Visit note: toy brand, web shop only.

They want a buildable walking robot kit: a robot on skis with poles that a child of 8 or over builds, switches on and watches walk. Volume is 50,000 kits a year. They will pay about 12 euros a boxed kit, without cells.

Their returns come from three things: parts broken in the post, bags with a wrong or missing piece, and toys that die when a child holds them back while they run. So the boxed kit must survive a 1 m drop, look-alike parts are unwelcome, and a held robot must suffer no damage. They also want to publish other models that use the same pieces, so everything must come apart again. No single joint may need more than 35 N by hand, and no tool is allowed except for changing cells.

Targets for the built robot:
- standing, within 240 mm high, 190 mm wide and 200 mm deep
- no more than 500 g with cells
- walks at 0.1 m/s or more on a smooth floor, and stays upright if the floor is 5 degrees out of level
- rated 4.5 V and 1.5 W, 5 hours of walking on one set of ordinary supermarket cells

It must pass EN 71-1, EN 62115 and ASTM F963. The cell compartment opens only with a tool and its screw stays with it. A cell put in backwards must do no harm. Any gap that closes on a finger is either under 5 mm or at least 12 mm. No wire may show.

Our side: a toy moulder with its own toolroom, presses up to 200 tonnes, welding, printing, assembly and packing lines. Regular suppliers cover pressings, die castings, turned parts, springs, wire goods, electronics, card and textiles.

The designer's answer:

The hard part is a robot that walks on 1.5 W and that an eight-year-old can build without tools. I start with how it moves, because that sets the loads.

**Walking on the poles**

Jointed legs would need hips, ankles and a way to shift the weight from foot to foot. Two driven wheels with waving arms would be cheap, but that rolls rather than walks. I take a third way: the skis are fixed, and the poles do the walking. One axle carries a wheel on each side. Each wheel is also a crank, with a pole pinned 15 mm from its centre, the two half a turn apart. A rocker guides the top of each pole. When a pole reaches down, it lifts its side, and the robot leans on the other tyre and steps forward. A motor for each pole would double the drive's cost, and nothing would keep the two in step.

The side view is a four-bar: crank 15, pole 90 from crank pin to shoulder, rocker 68.6 and 80.8 mm between the fixed centres. Shortest plus longest is 105 mm, less than the other two at 149 mm, so the crank turns fully. The shoulder rises and falls about 35 mm, which makes the fists pump.

The pole has nine places for holes and the crank pin sits in the seventh, so 30 mm of pitch and a rounded end reach past it. With the crank at the bottom, the tip lies 15 - 27.2 - 7.4 = about 20 mm below the soles. The opposite tyre stands 2.2 mm below them and 92 mm across, so the lean is about 11 degrees. The price is that the robot never stands flat on both skis: between steps it rests on toes and poles. The skis run 45 mm ahead of the legs and 7 mm past the back of the body, to catch it when it rocks.

The rocker bends down toward the wheel, so I check that gap for fingers. At its lowest, the rocker's middle line is 52.3 mm from the axle. Less 7.4 mm of rocker and 32.2 mm of stretched tyre, 12.7 mm remains.

**A grid for small hands**

Other models need pieces on a common grid. I choose 15 mm. At 20 mm this robot's 168 mm width would grow to about 224 mm and miss the limit. Plates are half a pitch thick, with 8.6 mm holes counterbored on both faces, so no plate has a wrong side.

The price rules out solid plates. Cooling time goes with the square of the wall, and 7.5 mm of solid ABS would cool about 14 times as long as a 2 mm wall. So each plate is a rim, a 1.6 mm web and a boss with 2 mm walls round each hole. In wheels, poles and rockers the web also runs across the holes that this robot leaves empty, to keep fingers out. These shapes draw straight out of a two-plate mould, except the wheel, whose tyre groove needs slides. Pressed metal plates would need edge treatment and still need plastic pivots.

Screws and nuts would need tools and go missing. Instead, nylon pins snap in. One pin design serves as fastener and pivot: the first piece is loose on its neck, and the sprung end grips the second. There are 20 in the kit, all alike. A second idea, the 15 mm corner block with two pegs, is used 17 times in two colours. Its short pegs are ABS, with stout cheeks for the load and thin tongues for the barbs. The four black blocks also get a cover, welded into their open pocket before the kit is packed. The antennae are polypropylene, which bends in a parcel where ABS could snap.

**A drive that can be held**

At the 500 g limit, the whole weight on one pole asks 4.9 N x 15 mm = 0.074 N m. At my estimate of 380 g it is 0.056 N m, and with half the weight on the tyre, 0.028 N m. A 130-size brushed motor gives about 1.3 mN m at its rating. A reduction of 144 at 35 % efficiency makes that 0.066 N m at about 55 rpm. The tyre's rim then moves at 5.8 rad/s x 32.2 mm = 0.19 m/s, and I expect 0.15 m/s of travel.

Spur pairs alone, at 3 to 1 or less, would take five stages. A worm on a 24-tooth wheel, then 24/10 and 30/12, does it in three and holds the pose when switched off. The first stages have module 0.5. The last has 0.8, because it carries the most torque.

For a child who holds a pole, the output gear turns freely on a hub and drives it through six sloping dogs under a spring. The spring is compressed 12.2 mm at 0.61 N/mm, which is 7.4 N. I estimate slip at 0.09 N m, with friction spreading it from 0.07 to 0.115. The motor stalls at 0.18 N m on fresh cells and about 0.12 on spent ones, so the clutch should give first. The mating pinion is 6.2 mm long, so the 4 mm gear stays in mesh while it rides up 1.2 mm.

The axle is a 5 mm hexagon steel bar with an acetal stub at each end. The stubs run on 10 mm journals in 10.3 mm bores on the housing's seam. Collars limit end float to 0.3 mm each way, which leaves the wheels at least 0.8 mm clear of the body.

**Cells, wires and the closed module**

Walking should draw about 0.3 A, so 5 hours needs 1.5 Ah. AAA cells hold about 1 Ah or less at this draw; AA alkalines hold near 2 Ah. Three AA cells stand side by side in the back of the module, which is 75 x 60 x 90 mm. Ledges beside each contact stop a reversed cell from touching. The door hooks in at the top and closes with a captive screw into a brass insert.

Motor, gears, switch and wires are closed up at the factory with four screws, so nothing delicate travels loose. The small board carries the switch, a resettable fuse and a capacitor; the last two aren't drawn. The cells' plug has three poles and the motor's has two, so they can't be swapped. The leads lie in clips, and inner walls and two welded covers keep them and the gears away from the open sockets.

Assembly starts in the rear housing: insert, contacts, slider, board, leads, motor, then the greased gears and axle on the seam. The front housing closes it. The child fits cells, legs and skis, then deck and head, and the wheels, rockers and arms last. A split nylon pin holds each wheel and pulls out again.

**Check against the brief**

- Size: met with the antennae swept back as drawn: 208 mm to the antennae, 168 mm over the wrist pins, about 183 mm deep. Missed if a child turns them upright, when they reach about 250 mm, or swings them far out to the side. I must ask the buyer whether the limits count for the antennae as drawn or for every way a child can turn them; the second would need much shorter ones.
- Mass: to be confirmed on the scales. I plan on 380 g, but with alkaline cells it may come to about 470 g. That is still under 500 g, yet with all of it on one pole it would ask 4.6 N x 15 mm = 0.069 N m, just over what the motor gives at its rating.
- Speed, 5-degree floor and 5 hours: to be tested.
- Rating: 4.5 V is met. 1.5 W isn't shown: the motor draws 0.5 A x 4.5 V = 2.25 W at its rated torque, and walking about 1.35 W at 380 g, but up to 1.35 x 470 / 380 = 1.67 W at 470 g. The draw must be worked out at the weighed mass, with a higher reduction if it is over, and then tested.
- Joint force and coming apart: to be tested. I estimate 10 to 20 N for pins, which varies with the nylon's moisture, 13 N for pegs and 30 N to pull an antenna. The eyes are glued and stay on their pins.
- Held robot: missed for now. The clutch's spread leaves too little room at either end: 0.07 N m against a walking peak that I estimate at 0.06 for 380 g, but 0.06 x 470 / 380 = 0.074 for 470 g, where a weak clutch would slip in walking; and 0.115 against the stall of 0.12 on spent cells. Dogs, spring and grease must be worked out again for a narrower spread, which may cost a slip test of each clutch on the line. The model below doesn't have that clutch yet, and it can't be released until the clutch is put right and a held robot has been tested.
- Fingers: met at tyres and at the holes shut in wheels, poles and rockers; too close at the module's shut sockets; missed for now at the double pins and where rocker and pole cross; to be judged at poles and skis. Tyre and rocker keep 12.7 mm. The holes of poles and wheels slide across one another, and those of the wheels across the module's side sockets, and open holes of 8.6 mm would lie between the two limits. So the holes that this robot leaves empty in wheels, poles and rockers are moulded shut. The web leaves a recess of (7.5 - 1.6) / 2 = 2.95 mm in each face, too shallow to hold a finger. On each side of the module, a 2 mm floor shuts the two upper sockets that the rocker sweeps across. Their recess is 3.5 mm deep and the rocker passes 1.1 mm off, so 4.6 mm in all. End float of 0.3 mm makes it 4.9, only 0.1 under the limit for all moulding tolerances, so these floors must move outward. Other models lose these holes. Beside each rocker's pivot a black block also turns its pocket, 12.4 x 7 mm, toward the moving rocker, and the welded cover shuts it flush. All four black blocks have the cover, so that they stay alike. The double pins are still open right through: over 22.7 mm their bore narrows only from 5.6 to 5.1 mm, and the rocker's edge slides across its end in the pole. That bore must be made narrower than 5 mm before the model below can be released. The corner between rocker and pole must be guarded too: it closes to about 47 degrees, and near its point it lies between the two limits. The pole also passes the ski and the module's open side sockets with a constant side gap of 8.8 mm, and poles and skis come down on the floor; the test house must judge those.
- Cell door: met, only a screwdriver opens it. Captive screw: its 2.5 mm thread can't drop through the door's 2.1 mm hole, but it forms its own way in, so whether it can be wound out again is to be tested. Reversed cell: contact is blocked; to be tested.
- Look-alike parts: partly met. Plates have no wrong side and pins are shared, but a longer pivot pin remains, and fists and antennae come in pairs. To tell them apart, the longer pin is red where the others are black, and each fist and antenna has a moulded L or R.
- Tools: met; only the cell door needs one. Wires: met, none shows.
- Parcel drop and the toy standards: to be tested.
- Price: not costed. Cored plates, shared pins and blocks, and a single motor serve it; 35 moulded shapes work against it.
- Volume: 50,000 kits take a million pins a year; cavities and press hours are to be worked out.

One more weak spot: the first spur pair is nylon on nylon and depends on its grease. A life test must show that it lasts; if not, the middle gear becomes acetal, and the output gear nylon on an acetal hub.

design.py (build123d, millimetres) builds the pieces and their assembly, and ends with product, the parts list, where each made piece names the folder of its shop programs. Its other words: bodies: what moves as one, the first standing still; joins: how the copies of a body hold; joints: a tree, each at 0 in the pose drawn; holds_by: the pair that keeps a setting, or hand, or load; stops: copies that meet at the end of a range; loops: pins that close a linkage; couples: gears, screws, belts and cables; cables: drawn only; order: each copy with the way it comes from, and how far; show: about six seconds of the product at work; yearly: how many are made in a year; spec: the ratings, loads, sizes and flows of such a product; turn: leaves its place by turning; drives: what moves each axis; balances: it walks, flies, swims or balances. Part 1 of 2:

FILE: design.py
"""Skiing robot built from a child's construction kit: one motor module turns two crank wheels, which work two poles."""
import functools
import math

from build123d import *


# ---------------------------------------------------------------- the kit's grid
PITCH = 15
THICK = PITCH / 2               # plates, beams, wheels and pin heads
EDGE = PITCH / 2 - 0.1          # from a hole to the edge of its plate
BORE = 8.6
RECESS, RECESS_DEEP = 10, 2     # counterbore on both sides, for the barbs
BOSS = 12.6
RIM, WEB = 1.3, 1.6
RIB, RIB_HIGH = 1.2, 4.4
PIP, PIP_HIGH = 1.1, 0.5        # a round pip in the middle of each rib
LEAD_IN = 0.3
DRAFT, CORE_DRAFT = 1, 0.6      # outer walls; core pins
PLAY = 0.2                      # running clearance between moulded pieces
TIGHT = 0.04                    # interference of a push fit
NECK = BORE - 0.15              # pins and pegs are free in a hole where they are too stiff to spring
PEG, GRIP_AT = BORE + 0.08, 3.3                 # their springing ends grip from so deep in the last plate
PIN_BORE, PIN_SLIT = 4.8, 3.2
BEAD, BEAD_LONG = 8.85, 2.4
PEG_BORE, TONGUE, TONGUE_GAP = 5.6, (4, 1.05), 1        # width, thickness; a tongue is strained 1.1 %, a peg goes in with 8 N and comes out with 13
BARB, BARB_WIDE, BARB_LONG = 9.2, 5, 1.7
BARB_BACK = 0.25                # the barbs' backs slope over this length, so that a hand can pull the model apart
HEAD_FLATS, WAIST_FLATS, FLANGE = 12.6, 9, 1.3
POCKET_LONG, POCKET_WIDE = 12.4, 7
CATCH_X, CATCH_Z = 3.3, -3.2    # ledges in a block's pocket, behind which a barb sits as in a plate
POCKET_ARCH = 6                 # radius under a pocket's cover, clear of the barbs in the block's hole
STANDING, HANGING = (Align.CENTER, Align.CENTER, Align.MIN), (Align.CENTER, Align.CENTER, Align.MAX)

# ---------------------------------------------------------------- wheels and arms
WHEEL_R, WHEEL_RIM = 29.8, 2.8
TYRE_R, TYRE_WIDE, TYRE_HIGH = 31.5, 4.4, 4
TYRE_STRETCH = 0.7              # the groove is so much larger in radius than the free tyre
HUB_FLATS = 7.5                 # hexagon in the wheel's middle hole
HUB_BORE, HUB_LAND, HUB_BARB, HUB_SLIT, HUB_HEAD = 3.4, 7, 4.1, 1.2, (9.6, 1.5)       # the pin that keeps a wheel on
HUB_BARB_WIDE, HUB_BARB_BACK = 2, 0.2
AXLE = (2 * PITCH, 2 * PITCH)   # y, z
PIVOT = (4 * PITCH, 7 * PITCH)  # y, z of the rockers' pivots
CRANK = PITCH
POLE_HOLES, CRANK_HOLE = 9, 6   # the crank pin is this many holes below the shoulder
ROCKER_LEG, ROCKER_BEND = 26, 42
ROCKER_MIDDLE = 2 * PITCH       # the straight middle lies behind the fist, and stays 12 mm clear of the tyre, for fingers
CRANK_ANGLE = {-1: -12.5, 1: 167.5}         # by side: -1 is the robot's right
SIDE_GAP = 1                                # wheels and rockers stay clear of module, legs and skis at either end of the axle's float
WHEEL_X = 2.5 * PITCH + SIDE_GAP            # inner faces of the layers, from the middle outward
POLE_X = WHEEL_X + THICK + PLAY
SPACER = THICK + PLAY                       # the double pins leave room for the head of the shoulder pin to turn
ARM_X = POLE_X + THICK + SPACER
FIST_X = ARM_X + THICK
PIN_REACH, LONG_PIN_REACH = 2 * THICK, PITCH + SIDE_GAP + THICK
TOE, LEAN = -44.5, 2.6          # between two steps it stands on the toes of its skis and on both poles, leaning forward

# ---------------------------------------------------------------- fist, cap, crest, antenna, eye
FINGER_WIDE, FINGER_ROOM, FIST_WALL = 8.2, 5.2, 2.2
FINGERS = [(14.5, 1, 10.3), (17.5, -5.8, 12.3), (17.5, -12.6, 12.3), (17, -19.4, 11.5)]    # x, y, radius
THUMB = [(9, 1), (22, -6), (30.5, -6), (30.5, 3), (24, 7.5), (18, 10.5), (11, 6.5)]
THUMB_HIGH, THUMB_ROOM = 6.5, [(17.8, 7.2), (23, 5.2), (27.2, 1.8), (27.2, -0.2)]       # cored in a groove, not as one hollow
THUMB_CREASES, THUMB_ROUND = [(18, 10), (24, 7.5), (30.5, 0)], 2.2
WRIST_LONG = 12
CAP_WIDE, CAP_TOP_WIDE, CAP_SKIRT, CAP_HIGH, CAP_WALL = 44, 31, 4.5, 12, 1.8
CAP_FRONT, CAP_BACK, CAP_CORNER = -15, 24, 4
CAP_BROW = [(-14, 3.2), (-10.5, 6.3), (-4, 9.4), (6, CAP_HIGH)]         # y, z
CAP_SCOOP = [(11.5, 8), (19, CAP_SKIRT)]
CAP_STEP, CAP_RIDGE = (38, 11, 23, 7.5, 3), (27, 6.5, 18, CAP_HIGH, 1)      # width, front, rear, height, corner
CAP_LINES, CAP_GROOVE, CAP_STUD = (-10, 0, 10), (-10.5, 4), (4, 9.5, 1)  # x; from and to y; diameter, y, height
CAP_LINE_WIDE = 0.6
CAP_PEGS, CAP_POST, CAP_CORED = [(0, -PITCH / 2), (0, PITCH / 2)], 9.6, (4.2, 8.4)
CREST_THICK, CREST_FOOT = 6, 1.5
CREST_BACK = [(27, CREST_FOOT), (15, 10), (10, 16.5), (9, 23.5)]        # y, z
CREST_FRONT = [(4.5, 21), (3, 15), (0, 7), (-5, CREST_FOOT)]
CREST_ROOM = [(-0.5, 2.5), (21, 2.5), (12, 9.5), (6.8, 20), (3, 7.5)]   # cored from the far side
STRIP_WIDE, STRIP_THICK, STRIP_ROUND, LOOP_R = 2.8, 5.5, 0.5, 4.6
LOOPS = [(2, 12), (-5, 35), (13.5, 18), (17, 42), (29, 22), (38, 45), (48, 25), (58.5, 46), (68, 25), (79, 45), (88, 24), (100.5, 42), (111, 37.5)]
TIP_RING, TIP_OUTER, TIP_INNER = (121, 32), 12, 6
TIP_WEB = 1.6                   # shuts the ring and carries the letter
LETTER_HIGH = 0.4               # raised on the antennae, sunk in the fists
LETTERS = {
    "L": [(-1.2, -1.8), (1.2, -1.8), (1.2, -1.1), (-0.5, -1.1), (-0.5, 1.8), (-1.2, 1.8)],
    "R": [(-1.2, -1.8), (-0.5, -1.8), (-0.5, -0.4), (-0.1, -0.4), (0.5, -1.8), (1.2, -1.8), (0.6, -0.4), (1.2, -0.4), (1.2, 1.8), (-1.2, 1.8)],
}
ROOT_D, ROOT_LONG, ROOT_GROOVE, ROOT_TUBE = 14, 13.5, 11.2, 7.4
ROOT_SLIT, ROOT_BARB_BACK = 4.4, 0.5        # its peg of PP holds the pose with 20 N mm, and comes out with 30 N
ANTENNA_POSE = {-1: (21, 0), 1: (14, 21)}   # swung, raised
EYE_D, EYE_HIGH, EYE_BACK, EYE_SKIN, PUPIL_D, PUPIL_DROP = 11, 3.8, 0.6, 0.3, 5.4, 1.2

# ---------------------------------------------------------------- motor module, about the middle of the axle
WALL, BOX_DRAFT = 2, 0.5
BOX_SIDE, BOX_TOP = 2.5 * PITCH - 0.1, 4.5 * PITCH      # over the sockets
BOX_FRONT, BOX_BOTTOM = -1.5 * PITCH, -1.5 * PITCH
BOX_REAR = 2.5 * PITCH
PROUD, SHOULDER = 3.5, 52.2     # the sockets stand out of the shell, which widens under its top
SIDE_PORTS = [(y * PITCH, z * PITCH) for y in (-1, 1, 2) for z in range(4)]
SWEPT_PORTS = [(y * PITCH, 3 * PITCH) for y in (-1, 1)]     # the rockers sweep across these, so a floor shuts them to fingers
TOP_PORTS = [(x * PITCH, y * PITCH) for x in (-2, 2) for y in range(-1, 3)]
FRONT_PORTS = [(x * PITCH, z * PITCH) for x in (-1, 1) for z in range(4)]
PORT_DEEP = THICK - RECESS_DEEP
PARTITION_X, PARTITION = 24, 1.3        # two inner walls shut gears and leads off from the sockets of sides and top
COVER_Y, COVER, COVER_PLUG = -13.8, (10, 1.3), (9.7, 0.8)      # width, thickness; diameter, height: two strips shut the front sockets
DIRECTOR_R, DIRECTOR_HIGH, DIRECTOR_TIP, DIRECTOR_SPAN = 5.4, 0.3, 0.1, 7      # energy directors of 90 degrees for their ultrasonic weld, two arcs at each socket
LUG, LUG_X, LUG_Z = (1.6, 1.4, 1.5), 19, (1.5 * PITCH, 2.5 * PITCH)      # depth, width, reach past the seam
CASE_SCREWS = [(x * 25.8, z) for x in (-1, 1) for z in (-14.4, 55.2)]     # x, z
CASE_SCREW, BOSSES_MEET, SCREW_SEAT, SCREW_WELL = (2.6, 10), 8, 10.5, 5.3       # the screw; y, y, diameter

# gear train 24/1 x 24/10 x 30/12 = 144 to 1
FINE, COARSE, BACKLASH = 0.5, 0.8, 0.16     # modules; backlash as a share of the module
WHEEL_TEETH, FIRST_PINION, SECOND_PINION, OUTPUT_TEETH = 24, 10, 12, 30
FIRST_SHIFT, SECOND_SHIFT = 0.3, 0.25
MIDDLE_Z = COARSE * (OUTPUT_TEETH + SECOND_PINION) / 2
FIRST_Z = MIDDLE_Z + FINE * (WHEEL_TEETH + FIRST_PINION) / 2
WORM_D, WORM_LONG, WORM_X = 6, 10, 4.4
WORM_Y = (WORM_D + FINE * WHEEL_TEETH) / 2
FACE_WIDE, SPUR_WIDE, GEAR_BORE = 3.2, 3.6, 2.15        # faces of the worm wheel and of the first spur pair
GEAR_HUB, THIN_HUB = 4.0, 3.7               # each compound gear has a hub to either cheek; the thin one passes the other gear's teeth
GEAR_DISH, GEAR_GAP = (6.8, 0.5), 0.8       # diameter and depth of the recess that hides the gate; between the faces of the two gears
GEAR_PIN, CHEEK_X, CHEEK_Z, CHEEK_THICK = (2, 20), 8.4, (13.6, 28.4), 1.2
HUB_END = CHEEK_X - PLAY
MIDDLE_X = WORM_X - FACE_WIDE / 2 - GEAR_GAP        # the middle gear's face toward the worm wheel
PINION_LONG = HUB_END + MIDDLE_X - SPUR_WIDE - 0.4
OUTPUT_X, OUTPUT_WIDE = -7.6, 4

# axle and slip clutch
SHAFT_FLATS, SHAFT_LONG, SHAFT_END, SHAFT_GRIP = 5, 68, 4.8, 0.08      # the stub axles are tight on the smallest h11 bar too
JOURNAL, JOURNAL_PLAY, COLLAR, STUB_X, STUB_LEAD, END_FLOAT = 10, 0.3, 13, 22, 6.5, 0.3
COLLAR_AT = BOX_SIDE - PROUD - WALL - END_FLOAT - STUB_X        # the thrust face, from the stub axle's inner end
SLEEVE, CLUTCH_D, CLUTCH_THICK = 7.8, 15, 3.2
DOGS, DOG_HIGH, DOG_TIP, DOG_FLANK, DOG_R = 6, 1.2, 1.2, 50, (4.8, 7.3)
CLIP_GROOVE, CLIP_D, CLIP_THICK, CLIP_GAP = 4, 9, 0.7, 3.4     # DIN 6799; two clips take the spring's force on the shaft
CLIP_X, GROOVE_WIDE = CLUTCH_THICK - OUTPUT_X, CLIP_THICK + 0.05
SEAT_D, SEAT_THICK, SEAT_PILOT = 11.5, 1.6, 2
# 7.4 N as fitted, 8.1 over the dogs' tips. With the drag of the gear's teeth, bore and spring it slips at 0.09 N m (0.07 to 0.115 at friction 0.1 to 0.2):
# above the 0.06 that walking asks, below the motor's stall of 0.18 on fresh cells and 0.12 on spent ones.
SPRING_D, SPRING_WIRE, SPRING_COILS, SPRING_FREE = 10, 0.7, 5, 25
SPRING_FITTED = CLIP_X - SEAT_THICK - OUTPUT_X - OUTPUT_WIDE

# 130-size can motor
MOTOR_D, MOTOR_FLATS, MOTOR_LONG, MOTOR_NOSE, MOTOR_SHAFT = 20, 15, 25, (6, 1.6), (2, 9.5)
MOTOR_Z, MOTOR_TAG = FIRST_Z + 7.5, (7.5, 2.2)

# bay for three IEC LR6 cells
CELL_D, CELL_LONG = 14.3, 50.3
CELL_Y, BAY_FLOOR, BAY_WALL = 27.6, 20.3, 1.6
BAY_SIDE, BAY_LOW, BAY_HIGH = 23.1, -9, 47
LEDGE_Y = BOX_REAR - WALL
DOOR_SCREW_Z, DOOR_EAR, DOOR_TABS, DOOR_TAB = -14.6, (12, -18.4), (-PITCH / 2, PITCH / 2), (6, 2, 1.3)
DOOR_SCREW, SCREW_WAIST, DOOR_HOLE, DOOR_SLEEVE = (2.5, 10), (1.7, 6), 2.1, (5.2, 4.2)      # diameter, length
INSERT_KNURL, INSERT_MELT, INSERT_LONG, INSERT_SUMP = 4.6, 0.5, 4, 1.5      # the hole is so much smaller than the knurl, and deeper than the insert
INSERT_HOLE, INSERT_BOSS = INSERT_KNURL - INSERT_MELT, (9, DOOR_SLEEVE[1] + INSERT_LONG + INSERT_SUMP + 1.4)
DIVIDER = (1.4, 4, 10)          # width, height, distance from the bay's ends
CONTACT_THICK, CONTACT_HIGH, CONTACT_SLOT, STEM = 0.3, 11, 0.37, 1.2
HOLDER = (3.6, 1.5)             # stands higher than a dimple, so that a reversed cell makes no contact
DIMPLE_D, DIMPLE_HIGH, TOOTH = 2.4, 0.6, (0.2, 0.8, 2)
TAG_WIDE, TAG_END, TAG_HOLE = 2.8, 15.8, 1.2                    # a 2.8 x 0.3 tab for a push-on terminal
TERMINAL, TERMINAL_BARREL = (3.8, 1.6, 6.3), (2, 5.7)
CELL_SPRING_D, CELL_SPRING_WIRE, CELL_SPRING_COILS, CELL_SPRING_FREE = 4.8, 0.5, 4, 7.2     # 3.2 to 5.8 N on cells of 49.2 to 50.5
PLUS_AT = CONTACT_THICK + DIMPLE_HIGH
CELL_SPRING_FITTED = BAY_HIGH - BAY_LOW - PLUS_AT - CELL_LONG - CONTACT_THICK
LEAD_D, LEAD_X, LOOP_X, CLIPS_Z = 1.1, 19.5, -10.5, (10, 38)     # the leads lie in clips on the bay's underside, clear of gears and seam
LEAD_CLIPS = [(LEAD_X, CLIPS_Z[0]), (LEAD_X, CLIPS_Z[1]), (LOOP_X, CLIPS_Z[1]), (-LEAD_X, CLIPS_Z[1])]

# switch board
BOARD_SIZE, BOARD_Y, BOARD_Z = (42, 11.4, 1.6), 25.9, 55.3
BOARD_HOLE_X, BOARD_HOLE, BOARD_SCREW = 18, 2.4, (2.2, 6.5)
SWITCH_X, SWITCH_BODY, SWITCH_PITCH, SWITCH_KNOB, SWITCH_TRAVEL, SWITCH_HOLE = 5, (12.7, 6.7, 6.4), 4.7, (3, 4), 3, 1.5
BUTTON, SLIDER_FLANGE, OVERTRAVEL = (6.2, 6), (15, 8.6, 1.2), 0.4
SOCKET_X, SOCKET_POLES = (-12.9, -7.2), (3, 2)      # JST PH: cells, motor; the cells' plug is too long for the motor's socket, and its middle pole is empty
SOCKET_PITCH, SOCKET_HOLE, SOCKET_SHIFT = 2, 0.75, 0.55
SOCKET_WIDE, SOCKET_HIGH, SOCKET_END = 4.5, 6, 1.95     # the body reaches so far past each outer pin
PLUG_HIGH = 7.8


def grid(columns, rows):
    return [((i - (columns - 1) / 2) * PITCH, (j - (rows - 1) / 2) * PITCH) for i in range(columns) for j in range(rows)]


def polar(radius, degrees):
    return radius * math.cos(math.radians(degrees)), radius * math.sin(math.radians(degrees))


def hexagon(flats, corner=0):
    with BuildSketch() as sketch:
        RegularPolygon(flats / 2, 6, major_radius=False)
        if corner:
            fillet(sketch.vertices(), corner)
    return sketch.sketch


def slope(long, degrees=CORE_DRAFT):
    return long * math.tan(math.radians(degrees))


def core_pin(diameter, long):
    """A bore along +z that narrows from this diameter."""
    with BuildPart() as room:
        Cone(diameter / 2, diameter / 2 - slope(long), long, align=STANDING)
    return room.part


@functools.cache
def socket(through=THICK):
    """The room of one hole of the kit, along z about the middle of the piece."""
    face, floor, mouth, seat = through / 2, through / 2 - RECESS_DEEP, RECESS / 2, BORE / 2 + slope(1)
    waist = (seat - slope(THICK / 2 - RECESS_DEEP), face - THICK / 2)
    half = [waist, (seat, floor), (mouth - slope(RECESS_DEEP, DRAFT), floor), (mouth, face - LEAD_IN), (mouth + LEAD_IN, face), (0, face)]
    with BuildPart() as room:
        with BuildSketch(Plane.XZ):
            Polygon(*[(r, -z) for r, z in half[::-1] if z], *half, align=None)
        revolve(axis=Axis.Z)
    return room.part


def pockets(inside, holes):
    """What lies between the rim and the bosses."""
    with BuildSketch() as sketch:
        add(inside)
        with Locations(*holes):
            Circle(BOSS / 2, mode=Mode.SUBTRACT)
        cusps = [v for v in sketch.vertices() if any(abs(math.dist((v.X, v.Y), h) - BOSS / 2) < 1e-4 for h in holes) and inside.wire().distance_to(v) < 1e-4]
        fillet(cusps, 0.55)
    return sketch.sketch


def pierced(outline, holes, rim=RIM, ribs=True, draft=DRAFT, shut=()):
    """A plate of the kit: a rim and a boss at each hole, on a web in the middle, which runs on through the holes that are shut."""
    with BuildSketch() as inside:
        add(outline)
        offset(amount=-rim)
    hollow = pockets(inside.sketch, holes)
    neighbours = [(a, b) for a in holes for b in holes if a < b and abs(math.dist(a, b) - PITCH) < 0.01]
    with BuildPart() as plate:
        extrude(outline, THICK / 2, taper=draft)
        fillet(plate.faces().sort_by(Axis.Z)[-1].edges(), 0.4)
        extrude(hollow.moved(Pos(0, 0, WEB / 2)), THICK, dir=(0, 0, 1), mode=Mode.SUBTRACT)
        if ribs:
            with BuildSketch():
                with Locations(*[Location(((a[0] + b[0]) / 2, (a[1] + b[1]) / 2), math.degrees(math.atan2(b[1] - a[1], b[0] - a[0]))) for a, b in neighbours]):
                    Rectangle(PITCH - BOSS + 1, RIB)
            extrude(amount=RIB_HIGH / 2)
            with Locations(*[((a[0] + b[0]) / 2, (a[1] + b[1]) / 2, RIB_HIGH / 2) for a, b in neighbours]):
                Cone(PIP / 2, PIP / 2 - 0.1, PIP_HIGH, align=STANDING)
        mirror(about=Plane.XY)
        with Locations(*holes):
            add(socket(), mode=Mode.SUBTRACT)
        if shut:
            with Locations(*shut):
                Cylinder(BOSS / 2 - 0.5, WEB)
    return plate.part


def plate(columns, rows):
    with BuildSketch() as outline:
        RectangleRounded((columns - 1) * PITCH + 2 * EDGE, (rows - 1) * PITCH + 2 * EDGE, EDGE)
    return pierced(outline.sketch, grid(columns, rows))


def beam(holes, shut=()):
    with BuildSketch() as outline:
        SlotCenterToCenter((holes - 1) * PITCH, 2 * EDGE)
    return pierced(outline.sketch, grid(holes, 1), shut=shut)


def make_ski():
    return plate(2, 8)          # the tail runs on past the module's back, and catches the robot when it rocks backward


def make_leg():
    return plate(2, 5)


def make_small_plate():
    return plate(3, 2)


def make_deck():
    return plate(5, 3)


def make_head_plate():
    return plate(3, 4)          # inside the head


def make_beam():
    return beam(5)


def make_pole():
    """Its shoulder toward +x. The holes that stay empty are shut to fingers, as in wheels and rockers."""
    return beam(POLE_HOLES, [hole for k, hole in enumerate(grid(POLE_HOLES, 1)[::-1]) if k not in (0, 1, 2, CRANK_HOLE)])


def make_cheek():
    with BuildSketch() as outline:
        Polygon((0, 0), (2 * PITCH, 0), (0, 2 * PITCH), align=None)
        offset(amount=EDGE)
    return pierced(outline.sketch, [(i * PITCH, j * PITCH) for i in range(3) for j in range(3 - i)])


def make_rocker():
    """A beam with both ends bent up, its middle hole at the origin."""
    run, rise = polar(ROCKER_LEG, ROCKER_BEND)
    with BuildSketch() as outline:
        SlotCenterToCenter(ROCKER_MIDDLE, 2 * EDGE)
        for s in (-1, 1):
            with Locations((s * (ROCKER_MIDDLE + run) / 2, rise / 2)):
                SlotCenterToCenter(ROCKER_LEG, 2 * EDGE, rotation=s * ROCKER_BEND)
        fillet(outline.vertices().sort_by_distance((0, PITCH, 0))[:2], 1)
    return pierced(outline.sketch, grid(3, 1) + [(s * (ROCKER_MIDDLE / 2 + run), rise) for s in (-1, 1)], shut=grid(3, 1))


def ring(radius):
    with BuildPart() as tyre:
        with BuildSketch(Plane.XZ):
            with Locations((radius - TYRE_HIGH / 2, 0)):
                Ellipse(TYRE_HIGH / 2, TYRE_WIDE / 2)
        revolve(axis=Axis.Z)
    return tyre.part


def make_tyre():
    return ring(TYRE_R)


def make_wheel():
    """+z is the outer face. The middle hole is a hexagon behind its counterbore."""
    with BuildSketch() as outline:
        Circle(WHEEL_R)
    with BuildPart() as wheel:
        add(pierced(outline.sketch, grid(3, 3), WHEEL_RIM, shut=[hole for hole in grid(3, 3) if hole not in ((0, 0), (CRANK, 0))]))
        with Locations((0, 0, -RECESS_DEEP / 2)):
            Cylinder(BOSS / 2 - 0.5, THICK - RECESS_DEEP)
        extrude(hexagon(HUB_FLATS).moved(Pos(0, 0, -THICK / 2)), THICK, taper=CORE_DRAFT, mode=Mode.SUBTRACT)
        add(ring(TYRE_R + TYRE_STRETCH), mode=Mode.SUBTRACT)
    return wheel.part


def make_hub_pin():
    """Its head stands on z = 0; the split shank snaps behind a step in the stub axle."""
    r, catch, (head, high) = HUB_BORE / 2 - 0.05, -HUB_LAND - PLAY, HUB_HEAD
    with BuildPart() as barb:
        with BuildSketch(Plane.XZ):
            Polygon((0, catch), (r, catch), (HUB_BARB / 2, catch - HUB_BARB_BACK), (HUB_BARB / 2, catch - 0.5), (r - 0.2, catch - 1.8), (0, catch - 1.8), align=None)
        revolve(axis=Axis.Z)
        Box(PITCH, HUB_BARB_WIDE, PITCH, align=HANGING, mode=Mode.INTERSECT)
    with BuildPart() as keeper:
        Cylinder(head / 2, high, align=STANDING)
        chamfer(keeper.edges().sort_by(Axis.Z)[-1], LEAD_IN)
        Cylinder(r, -catch, align=HANGING)
        add(barb.part)
        with Locations((0, 0, -0.2)):
            Box(HUB_SLIT, PITCH, PITCH, align=HANGING, mode=Mode.SUBTRACT)
    return keeper.part


def barb_ring(reach, back, wide):
    """Two barbs on x, which spring out in the counterbore of a plate whose far face is at this height."""
    catch, tip = reach - BARB_LONG, reach - 0.1
    with BuildPart() as barbs:
        with BuildSketch(Plane.XZ):
            Polygon((0, catch), (PEG / 2, catch), (BARB / 2, catch + back), (BARB / 2, catch + back + 0.15), (4.1, tip - 0.1), (0, tip), align=None)
        revolve(axis=Axis.Z)
        Box(PITCH, wide, 3 * reach, mode=Mode.INTERSECT)
    return barbs.part


def stem(reach):
    """A round shank along +z, which swells to its grip in the last plate."""
    grip, tip = reach - THICK + GRIP_AT, reach - 0.1
    with BuildPart() as rod:
        with BuildSketch(Plane.XZ):
            Polygon((0, -0.2), (NECK / 2, -0.2), (NECK / 2, grip - 0.6), (PEG / 2, grip), (PEG / 2, tip - 0.6), (3.8, tip - 0.15), (0, tip - 0.05), align=None)
        revolve(axis=Axis.Z)
    return rod.part


@functools.cache
def prongs(reach, slit, back, first=0):
    """A slit shank of nylon or PP. It snaps into the last plate; a piece before that, so thick, can turn on its neck, behind a bead."""
    tip, root, foot = reach - 0.1, max(first - THICK, 0) + 0.2, first - BARB_LONG
    with BuildPart() as shank:
        if first:
            with BuildSketch(Plane.XZ):
                Polygon((0, foot), (NECK / 2, foot), (BEAD / 2, foot + BEAD_LONG / 3), (BEAD / 2, foot + BEAD_LONG / 2), (NECK / 2, foot + BEAD_LONG), (0, foot + BEAD_LONG), align=None)
            revolve(axis=Axis.Z)
            Box(PITCH, BARB_WIDE, 3 * reach, mode=Mode.INTERSECT)
        add(stem(reach))
        add(barb_ring(reach, back, BARB_WIDE))
        with BuildSketch(Plane.XZ):
            with Locations((0, tip)):
                RectangleRounded(slit, 2 * (tip - root), 1)
        extrude(amount=PITCH, both=True, mode=Mode.SUBTRACT)
    return shank.part


@functools.cache
def peg():
    """A short peg: two stout cheeks on y grip the hole and carry the load, two thin tongues on x carry the barbs."""
    wide, thick = TONGUE
    back = NECK / 2 - thick
    with BuildPart() as shank:
        add(stem(THICK))
        add(barb_ring(THICK, BARB_BACK, wide + 1))
        with BuildSketch(Plane.XZ):
            with GridLocations(2 * back - TONGUE_GAP, 0, 2, 1):
                RectangleRounded(TONGUE_GAP, 2 * THICK, 0.4, align=(Align.CENTER, Align.MIN))
        extrude(amount=PITCH, both=True, mode=Mode.SUBTRACT)
        with BuildSketch(Plane.XY.offset(-THICK)):
            with GridLocations(2 * back - TONGUE_GAP + THICK, wide + THICK, 2, 2):
                Rectangle(THICK, THICK)
        extrude(amount=3 * THICK, mode=Mode.SUBTRACT)
    return shank.part


@functools.cache
def spool(high=THICK):
    """A pin's head, standing on z = 0: two hexagon flanges, and a waist for the fingers."""
    with BuildPart() as head:
        extrude(hexagon(WAIST_FLATS), high)
        for z in (0, high - FLANGE):
            extrude(hexagon(HEAD_FLATS, 0.8).moved(Pos(0, 0, z)), FLANGE)
    return head.part


def pin_bore(top, reach, diameter=PIN_BORE):
    return core_pin(diameter, top + reach).moved(Location((0, 0, top), (180, 0, 0)))


def pin(reach, first):
    with BuildPart() as whole:
        add(spool())
        add(prongs(reach, PIN_SLIT, BARB_BACK, first), rotation=(180, 0, 0))
        add(pin_bore(THICK, reach), mode=Mode.SUBTRACT)
    return whole.part


def make_pin():
    """The same pin is a pivot where one joins two pieces, and a fastener where two do."""
    return pin(PIN_REACH, THICK)


def make_long_pivot_pin():
    return pin(LONG_PIN_REACH, PITCH)


def make_double_pin():
    with BuildPart() as whole:
        add(spool(SPACER))
        with Locations(Location((0, 0, 0), (180, 0, 0)), Location((0, 0, SPACER))):
            add(peg())
        add(pin_bore(SPACER + THICK, THICK, PEG_BORE), mode=Mode.SUBTRACT)
    return whole.part


def block_cores():
    """The pocket with the bore of the peg above it, and the bore of the other peg."""
    with BuildPart() as pocket:
        with BuildSketch(Plane.XY.offset(-PITCH / 2)):
            RectangleRounded(POCKET_LONG, POCKET_WIDE, 0.4)
        extrude(amount=PITCH - RIM, taper=CORE_DRAFT)
        with BuildSketch(Plane.XY.offset(PITCH / 2)):
            with GridLocations(2 * CATCH_X + 4, 2 * (PITCH / 2 - PORT_DEEP) + 4, 2, 2):
                Rectangle(4, 4)
        extrude(amount=CATCH_Z - PITCH / 2, taper=CORE_DRAFT, mode=Mode.SUBTRACT)
        add(core_pin(PEG_BORE, PITCH / 2 + THICK))
    return pocket.part, core_pin(PEG_BORE, PITCH / 2 + 2).moved(Location((PITCH / 2 + THICK, 0, 0), (0, -90, 0)))


def make_block():
    """A cube with pegs on +z and +x, a hole of the kit along y, and a pocket that opens to -z."""
    with BuildPart() as block:
        with BuildSketch(Plane.XZ):
            with Locations((-EDGE, -EDGE)):     # the faces without a peg stand back, as the plates' edges do
                RectangleRounded(EDGE + PITCH / 2, EDGE + PITCH / 2, 0.4, align=Align.MIN)
        extrude(amount=PITCH / 2, taper=CORE_DRAFT)
        mirror(about=Plane.XZ)
        with Locations(Plane.XY.offset(PITCH / 2), Plane((PITCH / 2, 0, 0), x_dir=(0, 0, -1), z_dir=(1, 0, 0))):
            add(peg())
        add(block_cores(), mode=Mode.SUBTRACT)
        add(socket(PITCH), rotation=(90, 0, 0), mode=Mode.SUBTRACT)
    return block.part


def make_pocket_cover():
    """In its block's place: flush with the face, its narrow feet on the ledges in the pocket, where they are welded."""
    with BuildPart() as cover:
        with BuildSketch(Plane.XY.offset(-EDGE)):
            RectangleRounded(POCKET_LONG - PLAY, POCKET_WIDE - PLAY, 0.4)
        extrude(amount=EDGE + CATCH_Z, taper=CORE_DRAFT)
        Cylinder(POCKET_ARCH, PITCH, rotation=(90, 0, 0), mode=Mode.SUBTRACT)
    return cover.part


def finger(x, y, radius, wide):
    """A curled finger: half a disc with a round rim, standing on z = 0."""
    side, crown = wide / 2 - 0.4, wide * 0.3
    with BuildPart() as half:
        with BuildSketch():
            with BuildLine():
                Polyline((radius - crown, -side), (0, -wide / 2), (0, wide / 2), (radius - crown, side))
                ThreePointArc((radius - crown, side), (radius, 0), (radius - crown, -side))
            make_face()
        revolve(axis=Axis((0, 0, 0), (0, -1, 0)), revolution_arc=180)
    return half.part.moved(Pos(x, y))


@functools.cache
def fist():
    """Its flat back on z = 0, the upper wrist hole at the origin, the knuckles toward +x."""
    holes = [(0, 0), (0, -PITCH)]
    with BuildPart() as thumb:
        with BuildSketch() as outline:
            Polygon(*THUMB, align=None)
            fillet(outline.vertices(), THUMB_ROUND + 0.8)
        extrude(amount=THUMB_HIGH, taper=4)
        fillet(thumb.faces().sort_by(Axis.Z)[-1].edges(), THUMB_ROUND)
        with Locations(*[(x + 0.1, y + 0.1) for x, y in THUMB_CREASES]):
            Cone(0.6, 1.2, THUMB_HIGH, align=STANDING, mode=Mode.SUBTRACT)
    with BuildSketch() as between:
        with Locations((-0.3, -PITCH / 2)):
            Rectangle(2 * (EDGE - FIST_WALL) + 0.4, PITCH - 2)
    with BuildSketch() as thumb_room:
        make_face(Wire.make_polygon([(x, y, 0) for x, y in THUMB_ROOM], close=False).offset_2d(1.3).edges())
    wrist_room = pockets(between.sketch, holes)
    with BuildPart() as hand:
        with BuildSketch():
            with Locations(((WRIST_LONG - EDGE) / 2, -PITCH / 2)):
                RectangleRounded(WRIST_LONG + EDGE, PITCH + 2 * EDGE, 5)
        extrude(amount=THICK, taper=DRAFT)
        fillet(hand.faces().sort_by(Axis.Z)[-1].edges(), 0.5)
        add(thumb.part)
        for x, y, radius in FINGERS:
            add(finger(x, y, radius, FINGER_WIDE))
        for x, y, radius in FINGERS:
            add(finger(x, y, radius - FIST_WALL, FINGER_ROOM), mode=Mode.SUBTRACT)
        extrude(thumb_room.sketch, THUMB_HIGH - FIST_WALL, dir=(0, 0, 1), taper=DRAFT, mode=Mode.SUBTRACT)
        extrude(wrist_room, THICK - FIST_WALL, dir=(0, 0, 1), taper=DRAFT, mode=Mode.SUBTRACT)
        with Locations(*[(x, y, THICK / 2) for x, y in holes]):
            add(socket(), mode=Mode.SUBTRACT)
    return hand.part


def lettered(piece, letter, at, x, z, high):
    """The piece with an L or an R at this point, so high on its face or, if negative, so deep in it."""
    with BuildPart() as whole:
        add(piece)
        with BuildSketch(Plane(at, x_dir=x, z_dir=z)):
            Polygon(*LETTERS[letter], align=None)
            if letter == "R":
                with Locations((0, 0.7)):
                    Rectangle(1, 0.8, mode=Mode.SUBTRACT)
        extrude(amount=high, mode=Mode.ADD if high > 0 else Mode.SUBTRACT)
    return whole.part


def make_right_fist():
    return lettered(fist(), "R", (0, -PITCH / 2, THICK), (1, 0, 0), (0, 0, 1), -LETTER_HIGH)


def make_left_fist():
    with BuildPart() as hand:
        add(mirror(fist(), about=Plane.XZ, mode=Mode.PRIVATE))
    return lettered(hand.part, "L", (0, PITCH / 2, THICK), (-1, 0, 0), (0, 0, 1), -LETTER_HIGH)


def helmet(wall):
    """The cap's outside, or with a wall the room in it."""
    brow = [(y + wall * k, z - wall * (1.1 - k * k)) for (y, z), k in zip([(CAP_FRONT, 0), *CAP_BROW], (1.05, 0.95, 0.6, 0.35, 0))]
    skirt, back, half, top = CAP_SKIRT - wall, CAP_BACK - wall, CAP_WIDE / 2 - wall, CAP_TOP_WIDE / 2 - wall / 2
    scoop = [(y - wall * 0.6, z - wall) for y, z in CAP_SCOOP]
    with BuildPart() as hood:
        with BuildSketch(Plane.YZ):
            with BuildLine():
                if wall:
                    nose = ThreePointArc((brow[0][0] - 0.3, 0), *brow[1:3])
                    TangentArc(brow[2], brow[-1], tangent=Vector(brow[3]) - Vector(brow[2]))
                else:
                    nose = Spline((CAP_FRONT, 0), *brow[1:])
                ThreePointArc(brow[-1], *scoop)
                Polyline(scoop[-1], (back - 0.1, skirt), (back, 0), nose @ 0)
            make_face()
        extrude(amount=CAP_WIDE, both=True)
        with BuildSketch(Plane.XZ) as front:
            Polygon((-half, 0), (half, 0), (half - 0.2, skirt + 0.6), (top, CAP_HIGH + 0.5 - wall), (-top, CAP_HIGH + 0.5 - wall), (0.2 - half, skirt + 0.6), align=None)
            fillet(front.vertices().group_by(Axis.Y)[1], 2)
        extrude(amount=CAP_WIDE, both=True, mode=Mode.INTERSECT)
        if not wall:
            fillet([e for e in hood.edges() if e.geom_type != GeomType.LINE and e.center().Y < CAP_BROW[-1][0] and e.center().Z > 0.1], 1)
        with BuildSketch() as plan:     # rounds the rear corners
            with Locations((0, back + 0.05)):
                RectangleRounded(2 * half + 0.1, 2 * CAP_WIDE, CAP_CORNER - wall, align=(Align.CENTER, Align.MAX))
        extrude(amount=2 * CAP_HIGH, taper=DRAFT, mode=Mode.INTERSECT)
        for wide, fore, rear, high, corner in (CAP_STEP, CAP_RIDGE):
            with BuildSketch():
                with Locations((0, (fore + rear) / 2 - wall)):
                    RectangleRounded(wide - 2 * wall, rear - fore, max(corner - wall, 1))
            extrude(amount=high - wall - 0.2, taper=2)
    return hood.part


def make_cap():
    outside = helmet(0)
    with BuildPart() as cap:
        add(outside)
        with BuildSketch(Plane.XY.offset(CAP_HIGH - 1)):
            with Locations(*[(x, CAP_STUD[1]) for x in CAP_LINES]):
                Circle(CAP_STUD[0] / 2)
        extrude(amount=CAP_STUD[2] + 0.8, taper=15)
        fillet(cap.edges().group_by(Axis.Z)[-1], 0.7)
        with BuildSketch(*[Plane.YZ.offset(x) for x in CAP_LINES]):     # three grooves over the brow
            with BuildLine():
                floor = Spline(*[(y + 0.2, z - 0.45) for y, z in [(CAP_FRONT, 0), *CAP_BROW]])
                Polyline(floor @ 1, ((floor @ 1).X, 2 * CAP_HIGH), ((floor @ 0).X, 2 * CAP_HIGH), floor @ 0)
            make_face()
            with Locations((sum(CAP_GROOVE) / 2, 0)):
                Rectangle(CAP_GROOVE[1] - CAP_GROOVE[0], 4 * CAP_HIGH, mode=Mode.INTERSECT)
        extrude(amount=CAP_LINE_WIDE / 2, both=True, mode=Mode.SUBTRACT)
        add(cap_room(), mode=Mode.SUBTRACT)
        with Locations(*[Location((x, y, 0), (180, 0, 90)) for x, y in CAP_PEGS]):
            add(peg())
        for (x, y), high in zip(CAP_PEGS, CAP_CORED):
            with Locations(Location((x, y, -THICK), (0, 0, 90))):
                add(core_pin(PEG_BORE, THICK + 0.5), mode=Mode.SUBTRACT)
            with Locations((x, y, 0)):
                add(core_pin(PEG_BORE - 0.6, high), mode=Mode.SUBTRACT)
    return cap.part


def cap_room():
    """The hollow of the cap, less the two posts that carry its pegs."""
    with BuildPart() as room:
        add(helmet(CAP_WALL))
        with Locations(*CAP_PEGS):
            Cone(CAP_POST / 2, CAP_POST / 2 + slope(CAP_HIGH), CAP_HIGH, align=STANDING, mode=Mode.SUBTRACT)
    return room.part


def make_crest():
    """A hook-shaped fin, its peg toward -z."""
    with BuildPart() as crest:
        with BuildSketch(Plane.YZ) as fin:
            with BuildLine():
                Spline(*CREST_BACK)
                Spline(CREST_BACK[-1], *CREST_FRONT)
                Polyline(CREST_FRONT[-1], (CREST_FRONT[-1][0], 0), (CREST_BACK[0][0], 0), CREST_BACK[0])
            make_face()
            fillet(fin.vertices().sort_by(Axis.Y)[-1], 0.8)
        extrude(amount=CREST_THICK / 2, both=True)
        with BuildSketch(Plane.YZ.offset(CREST_THICK / 2)) as room:
            Polygon(*CREST_ROOM, align=None)
            fillet(room.vertices(), 0.6)
        extrude(amount=-CREST_THICK / 2, mode=Mode.SUBTRACT)
        add(peg(), rotation=(180, 0, 90))
        Cylinder(PEG / 2, 0.8, align=STANDING)
        with Locations((0, 0, -THICK)):
            add(core_pin(PEG_BORE, THICK - 1), mode=Mode.SUBTRACT)
    return crest.part


def serpentine():
    """The antenna's middle line: from the root, round each loop in turn, to the ring."""
    stations = [(Vector(0, 0), 0)] + [(Vector(*c), LOOP_R * (-1) ** k) for k, c in enumerate(LOOPS)] + [(Vector(*TIP_RING), 0)]
    runs = []
    for (a, ra), (b, rb) in zip(stations, stations[1:]):
        along = (b - a).normalized().rotate(Axis.Z, -math.degrees(math.asin((rb - ra) / (b - a).length)))
        right = Vector(along.Y, -along.X)
        runs.append((a + right * ra, b + right * rb, along))
    with BuildLine() as line:
        for k, (start, end, along) in enumerate(runs):
            Line(start, end)
            if k + 1 < len(runs):
                TangentArc(end, runs[k + 1][0], tangent=along)
    return line.wire()


@functools.cache
def antenna():
    """Its outer face on z = 0, root boss and peg toward +z."""
    with BuildPart() as spring:
        with BuildSketch():
            make_face(serpentine().offset_2d(STRIP_WIDE / 2).edges())
            Circle(ROOT_D / 2)
            with Locations(TIP_RING):
                Circle(TIP_OUTER / 2)
                Circle(TIP_INNER / 2, mode=Mode.SUBTRACT)
        extrude(amount=STRIP_THICK)
        fillet([e for level in (0, -1) for e in spring.edges().group_by(Axis.Z)[level]], STRIP_ROUND)
        with Locations((*TIP_RING, STRIP_THICK / 2)):
            Cylinder(TIP_INNER / 2 + 0.5, TIP_WEB)
        with Locations((0, 0, STRIP_THICK / 2)):
            Cone(ROOT_D / 2 - 0.02, ROOT_D / 2 - 0.15, ROOT_LONG - STRIP_THICK / 2, align=STANDING)
        with Locations((0, 0, ROOT_LONG)):
            add(prongs(THICK, ROOT_SLIT, ROOT_BARB_BACK))
        with BuildSketch(Plane.XZ):
            deep = ROOT_LONG - WALL
            Polygon((ROOT_TUBE / 2, 0), (ROOT_GROOVE / 2, 0), (ROOT_GROOVE / 2 - 0.2, deep), (ROOT_TUBE / 2 + 0.2, deep), align=None)
        revolve(axis=Axis.Z, mode=Mode.SUBTRACT)
        add(pin_bore(ROOT_LONG + THICK, 0), mode=Mode.SUBTRACT)
    return spring.part


def make_right_antenna():
    return lettered(antenna(), "R", (*TIP_RING, (STRIP_THICK - TIP_WEB) / 2), (-1, 0, 0), (0, 0, -1), LETTER_HIGH)


def make_left_antenna():
    with BuildPart() as spring:
        add(mirror(antenna(), about=Plane.XY, mode=Mode.PRIVATE))
    return lettered(spring.part, "L", (*TIP_RING, (TIP_WEB - STRIP_THICK) / 2), (1, 0, 0), (0, 0, 1), LETTER_HIGH)


def make_eye_back():
    with BuildPart() as back:
        Cylinder(EYE_D / 2, EYE_BACK, align=STANDING)
    return back.part


def make_eye_pupil():
    with BuildPart() as pupil:
        with Locations((0, -PUPIL_DROP, EYE_BACK)):
            Cylinder(PUPIL_D / 2, EYE_BACK, align=STANDING)
    return pupil.part


def make_eye_dome():
    with BuildPart() as dome:
        with BuildSketch(Plane.XZ.shift_origin((0, 0, EYE_BACK))):
            Ellipse(EYE_D / 2, EYE_HIGH - EYE_BACK)
            Ellipse(EYE_D / 2 - EYE_SKIN, EYE_HIGH - EYE_BACK - EYE_SKIN, mode=Mode.SUBTRACT)
            Rectangle(EYE_D, EYE_D, align=Align.MIN, mode=Mode.INTERSECT)
        revolve(axis=Axis.Z)
    return dome.part


# ---------------------------------------------------------------- housing: the halves meet at y = 0
def to_front(y):
    """A sketch plane in x and z, from which a feature grows forward."""
    return Plane((0, y, 0), x_dir=(1, 0, 0), z_dir=(0, -1, 0))


def to_rear(y):
    """A sketch plane in -x and z, from which a feature grows backward."""
    return Plane((0, y, 0), x_dir=(-1, 0, 0), z_dir=(0, 1, 0))


def panel(x0, x1, z0, z1, radius=0):
    with BuildSketch() as sketch:
        with Locations(((x0 + x1) / 2, (z0 + z1) / 2)):
            RectangleRounded(abs(x1 - x0), z1 - z0, radius) if radius else Rectangle(abs(x1 - x0), z1 - z0)
    return sketch.sketch


def box_section(inset):
    """The shell seen from the front, so far inside its skin."""
    side, band, rise = BOX_SIDE - PROUD - inset, BOX_SIDE - inset, inset * math.tan(math.radians(22.5))
    half = [(side, BOX_BOTTOM + inset), (side, SHOULDER + rise), (band, SHOULDER + PROUD + rise), (band, BOX_TOP - PROUD - inset)]
    with BuildSketch() as sketch:
        Polygon(*half, *[(-x, z) for x, z in half[::-1]], align=None)
        fillet(sketch.vertices().group_by(Axis.Y)[0], 4.5 - inset)
        fillet(sketch.vertices().group_by(Axis.Y)[-1], 2.6 - inset)
    return sketch.sketch


def box_body(way, inset):
    """One half's outside (way -1: the front), or what lies so far inside it."""
    with BuildPart() as body:
        with BuildSketch(to_rear(0) if way > 0 else to_front(0)):
            add(box_section(inset))
        extrude(amount=(BOX_REAR if way > 0 else -BOX_FRONT) - inset, taper=BOX_DRAFT)
    return body.part


def port_planes(way):
    """The mouths of one half's sockets on its sides and top, with z pointing in."""
    sides = [Plane((s * BOX_SIDE, y, z), x_dir=(0, 0, 1), z_dir=(-s, 0, 0)) for s in (-1, 1) for y, z in SIDE_PORTS if y * way >= 0]
    return sides + [Plane((x, y, BOX_TOP), x_dir=(1, 0, 0), z_dir=(0, 0, -1)) for x, y in TOP_PORTS if y * way >= 0]


@functools.cache
def port():
    """The room of a socket of the module, from its mouth along +z."""
    with BuildPart() as room:
        with BuildSketch(Plane.XZ):
            mouth, seat = RECESS / 2, BORE / 2 + slope(1.5)
            Polygon((0, 0), (mouth + LEAD_IN, 0), (mouth, LEAD_IN), (mouth - slope(RECESS_DEEP, DRAFT), RECESS_DEEP), (seat, RECESS_DEEP), (seat - slope(PORT_DEEP - 1), PORT_DEEP + 1), (0, PORT_DEEP + 1), align=None)
        revolve(axis=Axis.Z)
    return room.part


def port_floors(way):
    """They shut one half's sockets that the rockers sweep across, in line with the shell's wall."""
    with BuildPart() as floors:
        with Locations(*[(s * (BOX_SIDE - PROUD - WALL / 2), y, z) for s in (-1, 1) for y, z in SWEPT_PORTS if y * way > 0]):
            Cylinder(BOSS / 2 - 0.5, WALL, rotation=(0, 90, 0))
    return floors.part


def shell(way):
    """One half with its socket tubes and the axle's bosses, hollow, before ribs and holes."""
    with BuildPart() as half:
        add(box_body(way, 0))
        fillet(half.faces().sort_by(Axis.Y)[-1 if way > 0 else 0].edges(), 0.8)
        with Locations(*port_planes(way)):
            Cone(BOSS / 2 - 0.05, BOSS / 2 + 0.05, PROUD + 1.4, align=STANDING)
        with Locations(*[Plane((s * BOX_SIDE, 0, 0), x_dir=(0, 0, 1), z_dir=(-s, 0, 0)) for s in (-1, 1)]):
            Cone(JOURNAL / 2 + WALL, JOURNAL / 2 + WALL + 0.1, PROUD + 1, align=STANDING)
        split(bisect_by=to_rear(0), keep=Keep.TOP if way > 0 else Keep.BOTTOM)
        add(box_body(way, WALL), mode=Mode.SUBTRACT)
    return half.part


def bearings():
    """The room of the stub axles and the gear pins, on the seam."""
    with BuildPart() as room:
        with BuildSketch(Plane.YZ):
            Circle((JOURNAL + JOURNAL_PLAY) / 2)
        extrude(amount=BOX_SIDE + 1, both=True)
        with BuildSketch(Plane.YZ):     # the partitions stay clear of the stub axles
            Circle(JOURNAL / 2 + JOURNAL_PLAY + 0.1)
        extrude(amount=PARTITION_X + WALL, both=True)
        with BuildSketch(Plane.YZ):
            with Locations((0, MIDDLE_Z), (0, FIRST_Z)):
                Circle(GEAR_PIN[0] / 2 + 0.02)
        extrude(amount=GEAR_PIN[1] / 2 + PLAY, both=True)
    return room.part


def grown(sketch, plane, y_root, y_tip):
    """Ribs or bosses whose tips have this outline, thickening toward their roots."""
    flare = abs(y_tip - y_root) * math.tan(math.radians(BOX_DRAFT))
    with BuildPart() as ribs:
        with BuildSketch(plane(y_root)):
            add(sketch if plane is to_front else mirror(sketch, about=Plane.YZ, mode=Mode.PRIVATE))
            offset(amount=flare, kind=Kind.INTERSECTION)
        extrude(amount=abs(y_tip - y_root), taper=BOX_DRAFT)
    return ribs.part


def discs(points, diameter):
    with BuildSketch() as sketch:
        with Locations(*points):
            Circle(diameter / 2)
    return sketch.sketch


def gear_cheeks(stops):
    """The two ribs that carry the gear pins; the rear ones have a stop behind each pin."""
    with BuildSketch() as sketch:
        for s in (-1, 1):
            add(panel(s * CHEEK_X, s * (CHEEK_X + CHEEK_THICK), *CHEEK_Z))
            for z in (MIDDLE_Z, FIRST_Z) if stops else ():
                add(panel(s * CHEEK_X, s * (CHEEK_X + 4), z - CHEEK_THICK / 2, z + CHEEK_THICK / 2))
    return sketch.sketch


def partitions():
    """The two inner walls, from the shell's bottom to its top."""
    with BuildSketch() as sketch:
        with GridLocations(2 * PARTITION_X, 0, 2, 1):
            add(panel(-PARTITION / 2, PARTITION / 2, BOX_BOTTOM + WALL - 0.5, BOX_TOP - PROUD - WALL + 0.5))
    return sketch.sketch


def boss_webs(wide, gap=0):
    """Where the front half's screw bosses reach past the seam, a web on each fills its notch in the rear partition."""
    with BuildSketch() as sketch:
        with Locations(*[(math.copysign(PARTITION_X, x), z) for x, z in CASE_SCREWS]):
            Rectangle(wide, 2 * (CASE_SCREW[0] + 0.4 + gap))
    return sketch.sketch


def lugs(gap):
    """Ribs of the front half that line the halves up, so far from the inside of the wall."""
    deep, half = LUG[0], LUG[1] / 2
    side, low, high = BOX_SIDE - PROUD - WALL, BOX_BOTTOM + WALL, BOX_TOP - PROUD - WALL
    with BuildSketch() as sketch:
        for s in (-1, 1):
            for z in LUG_Z:
                add(panel(s * (side - deep), s * (side - gap), z - half, z + half))
            for z0, z1 in ((low + gap, low + deep), (high - deep, high - gap)):
                add(panel(s * LUG_X - half, s * LUG_X + half, z0, z1))
    return sketch.sketch


def make_front_housing():
    floor, motor_end = BOX_FRONT + WALL, MOTOR_Z + MOTOR_LONG + 0.1
    with BuildPart() as front:
        add(shell(-1))
        add(grown(lugs(-0.5), to_rear, floor, 0))
        with BuildSketch(to_rear(0)):
            add(lugs(0.1))
        extrude(amount=LUG[2], taper=3)
        add(grown(discs(FRONT_PORTS, BOSS), to_rear, floor, COVER_Y))
        with BuildSketch(to_front(COVER_Y)):        # room for the barbs, under the covers
            add(discs(FRONT_PORTS, COVER_PLUG[0]))
        extrude(amount=COVER_Y - BOX_FRONT - PORT_DEEP, taper=CORE_DRAFT, mode=Mode.SUBTRACT)
        add(grown(partitions(), to_rear, floor, 0))
        with BuildSketch(to_rear(0)):
            add(boss_webs(PARTITION))
        extrude(amount=BOSSES_MEET, taper=BOX_DRAFT)
        add(grown(gear_cheeks(False), to_rear, floor, 0))
        add(grown(discs(CASE_SCREWS, 2 * CASE_SCREW[0] + 0.2), to_rear, floor, BOSSES_MEET))
        add(grown(panel(WORM_X - 0.6, WORM_X + 0.6, MOTOR_Z + 3, motor_end + 0.6), to_rear, floor, WORM_Y - MOTOR_FLATS / 2))    # bears on the motor's flat
        add(grown(panel(WORM_X - 5, WORM_X + 5, motor_end, motor_end + 1.2), to_rear, floor, WORM_Y - 5.2))                     # bears on its end cap
        with Locations(*port_planes(-1), *[Plane((x, BOX_FRONT, z), x_dir=(1, 0, 0), z_dir=(0, 1, 0)) for x, z in FRONT_PORTS]):
            add(port(), mode=Mode.SUBTRACT)
        add(bearings(), mode=Mode.SUBTRACT)
        add(port_floors(-1))
        with BuildSketch(to_front(BOSSES_MEET)):        # pilot holes
            add(discs(CASE_SCREWS, 0.83 * CASE_SCREW[0]))
        extrude(amount=BOSSES_MEET - SCREW_SEAT + CASE_SCREW[1] + 2, taper=BOX_DRAFT, mode=Mode.SUBTRACT)
        with BuildSketch(to_rear(BOX_FRONT)):       # the bosses are cored from outside
            add(discs(CASE_SCREWS, 3.4))
        extrude(amount=SCREW_SEAT - BOX_FRONT - CASE_SCREW[1] - 3.5, taper=DRAFT, mode=Mode.SUBTRACT)
    return front.part

def make_socket_cover():
    """Its face toward the rims of a column of sockets is z = 0; a plug enters each, and the energy directors melt into its rim."""
    (wide, thick), (plug, high) = COVER, COVER_PLUG
    with BuildPart() as director:
        with BuildSketch(Plane.XZ):
            with Locations((DIRECTOR_R, 0)):
                Trapezoid(DIRECTOR_TIP + 2 * DIRECTOR_HIGH, DIRECTOR_HIGH, 45, align=(Align.CENTER, Align.MIN))
        revolve(axis=Axis.Z)
        Box(PITCH, DIRECTOR_SPAN, PITCH, mode=Mode.INTERSECT)
    with BuildPart() as cover:
        with BuildSketch():
            SlotCenterToCenter(3 * PITCH + WALL, wide)
        extrude(amount=-thick)
        with Locations(*grid(4, 1)):
            add(core_pin(plug, high))
        chamfer(cover.edges().group_by(Axis.Z)[-1], LEAD_IN)
        with Locations(*grid(4, 1)):
            add(director.part)
    return cover.part


def bay(grow):
    return panel(-BAY_SIDE - grow, BAY_SIDE + grow, BAY_LOW - grow, BAY_HIGH + grow, max(grow, 0))


def door_outline(grow):
    with BuildSketch() as sketch:
        add(bay(BAY_WALL + grow))
        add(panel(-DOOR_EAR[0] / 2 - grow, DOOR_EAR[0] / 2 + grow, DOOR_EAR[1] - grow, BAY_LOW, 3))
    return sketch.sketch


def contact_holders():
    """T-ribs at both ends of the bay, behind which the contacts slide."""
    flare = slope(CONTACT_HIGH / 2, BOX_DRAFT)
    with BuildPart() as ribs:
        for z, way, middle in ((BAY_LOW, 1, PITCH / 2), (BAY_HIGH, -1, -PITCH / 2)):
            places = (-1.5 * PITCH, middle, 1.5 * PITCH)
            with BuildSketch(to_rear(BAY_FLOOR)):
                for x in places:
                    add(panel(-x - HOLDER[0] / 2, -x + HOLDER[0] / 2, *sorted((z - way * 0.6, z + way * HOLDER[1]))))
            extrude(amount=CELL_Y - BAY_FLOOR, taper=BOX_DRAFT)
            with BuildSketch(to_front(CELL_Y)):
                for x0, x1 in zip(places, places[1:]):
                    add(panel(x0 + (STEM - flare) / 2, x1 - (STEM - flare) / 2, *sorted((z - way, z + way * CONTACT_SLOT))))
            extrude(amount=CONTACT_HIGH / 2, taper=BOX_DRAFT, mode=Mode.SUBTRACT)
    return ribs.part


TAG_SLOTS = [(PITCH, BAY_LOW + 0.6), (-PITCH, BAY_HIGH - 0.6)]
BOARD_SCREWS = [(s * BOARD_HOLE_X, BOARD_Z) for s in (-1, 1)]


def make_rear_housing():
    under, cradle = BAY_FLOOR - BAY_WALL, MOTOR_D / 2 + 0.1
    with BuildPart() as rear:
        add(shell(1))
        add(grown(partitions(), to_front, LEDGE_Y, 0))
        with BuildSketch(to_rear(0)):
            add(boss_webs(2 * PARTITION, PLAY))
        extrude(amount=BOSSES_MEET, taper=BOX_DRAFT, mode=Mode.SUBTRACT)
        with BuildSketch(to_front(LEDGE_Y)):        # the bay, and the ledge round it
            add(bay(BAY_WALL))
        extrude(amount=LEDGE_Y - under, taper=BOX_DRAFT)
        with BuildSketch(to_front(LEDGE_Y)):
            add(door_outline(1.2))
        extrude(amount=BAY_WALL)
        with BuildSketch(to_front(LEDGE_Y)):        # boss of the door's insert
            with Locations((0, DOOR_SCREW_Z)):
                Circle(INSERT_BOSS[0] / 2)
            add(panel(-INSERT_BOSS[0] / 2, INSERT_BOSS[0] / 2, DOOR_SCREW_Z, BAY_LOW - 1))
        extrude(amount=INSERT_BOSS[1], taper=DRAFT)
        add(grown(discs([(s * (BAY_SIDE + 1.2), BAY_LOW - 2.4) for s in (-1, 1)], 4.4), to_front, LEDGE_Y, under))     # ties the lower wells to the bay
        with BuildSketch() as clips:
            with Locations(*[(x + s * (LEAD_D + 0.05 + RIB) / 2, z) for s in (-1, 1) for x, z in LEAD_CLIPS]):
                Rectangle(RIB, 2 * RIB)
        add(grown(clips.sketch, to_front, under, under - 2.5))
        add(grown(discs(CASE_SCREWS, SCREW_WELL + 2.4), to_front, LEDGE_Y, BOSSES_MEET))
        add(grown(discs(BOARD_SCREWS, 2 * BOARD_SCREW[0] + 0.3), to_front, LEDGE_Y, BOARD_Y + BOARD_SIZE[2]))
        add(grown(gear_cheeks(True), to_front, under, 0))
        with BuildSketch() as motor_ribs:
            add(panel(WORM_X - cradle - 1.4, WORM_X + cradle + 1.4, MOTOR_Z - 1.4, BAY_HIGH - 2))
            add(panel(WORM_X - cradle, WORM_X + cradle, MOTOR_Z - 0.12, BAY_HIGH), mode=Mode.SUBTRACT)
        add(grown(motor_ribs.sketch, to_front, under, WORM_Y - 4))
        add(grown(panel(WORM_X - 0.7, WORM_X + 0.7, MOTOR_Z - 1, BAY_HIGH), to_front, under, WORM_Y + MOTOR_FLATS / 2))
        with BuildSketch(Plane.XY.offset(MOTOR_Z - 2)):     # notch for the motor's nose
            with Locations((WORM_X, WORM_Y / 2)):
                SlotCenterToCenter(WORM_Y, MOTOR_NOSE[0] + 0.1, rotation=90)
        extrude(amount=3, mode=Mode.SUBTRACT)
        with BuildSketch(to_rear(LEDGE_Y)):
            add(door_outline(0))
        extrude(amount=WALL, mode=Mode.SUBTRACT)
        with BuildSketch(to_front(LEDGE_Y)):
            add(bay(0.13))
        extrude(amount=LEDGE_Y - BAY_FLOOR, taper=BOX_DRAFT, mode=Mode.SUBTRACT)
        add(contact_holders())
        with BuildSketch(to_rear(BAY_FLOOR)):       # dividers between the cells
            with GridLocations(PITCH, 0, 2, 1):
                add(panel(-DIVIDER[0] / 2, DIVIDER[0] / 2, BAY_LOW + DIVIDER[2], BAY_HIGH - DIVIDER[2]))
        extrude(amount=DIVIDER[1], taper=DRAFT)
        with BuildSketch(to_front(LEDGE_Y)):        # notches for the door's tabs
            with Locations(*[(x, BAY_HIGH + WALL) for x in DOOR_TABS]):
                Rectangle(DOOR_TAB[0] + 2 * PLAY, 3 * WALL)
        extrude(amount=DOOR_TAB[2] + 0.8, taper=DRAFT, mode=Mode.SUBTRACT)
        with BuildSketch(to_front(BAY_FLOOR)):      # slots for the contacts' tags
            with Locations(*TAG_SLOTS):
                Rectangle(TAG_WIDE + 1, 1.2)
        extrude(amount=BAY_WALL, mode=Mode.SUBTRACT)
        with Locations(to_front(LEDGE_Y).location * Pos(0, DOOR_SCREW_Z)):      # well for the door's sleeve, and the insert's blind hole
            add(core_pin(DOOR_SLEEVE[0] + 4 * PLAY, DOOR_SLEEVE[1]), mode=Mode.SUBTRACT)
            Cylinder(INSERT_HOLE / 2, DOOR_SLEEVE[1] + INSERT_LONG + INSERT_SUMP, align=STANDING, mode=Mode.SUBTRACT)
        with BuildSketch(to_front(BOX_REAR)):       # the slider's window
            with Locations((SWITCH_X, BOARD_Z)):
                Rectangle(BUTTON[0] + SWITCH_TRAVEL + 2 * OVERTRAVEL, BUTTON[0] + 2 * OVERTRAVEL)
        extrude(amount=WALL, mode=Mode.SUBTRACT)
        with BuildSketch(to_front(BOX_REAR)):       # screw wells
            add(discs(CASE_SCREWS, SCREW_WELL + 0.5))
        extrude(amount=BOX_REAR - SCREW_SEAT, taper=BOX_DRAFT, mode=Mode.SUBTRACT)
        with BuildSketch(to_rear(0)):
            add(discs(CASE_SCREWS, CASE_SCREW[0] + 0.3))
        extrude(amount=SCREW_SEAT, mode=Mode.SUBTRACT)
        with BuildSketch(to_rear(BOARD_Y + BOARD_SIZE[2])):
            add(discs(BOARD_SCREWS, 0.8 * BOARD_SCREW[0]))
        extrude(amount=LEDGE_Y - BOARD_Y - BOARD_SIZE[2], mode=Mode.SUBTRACT)
        with Locations(*port_planes(1)):
            add(port(), mode=Mode.SUBTRACT)
        add(bearings(), mode=Mode.SUBTRACT)
        add(port_floors(1))
    return rear.part
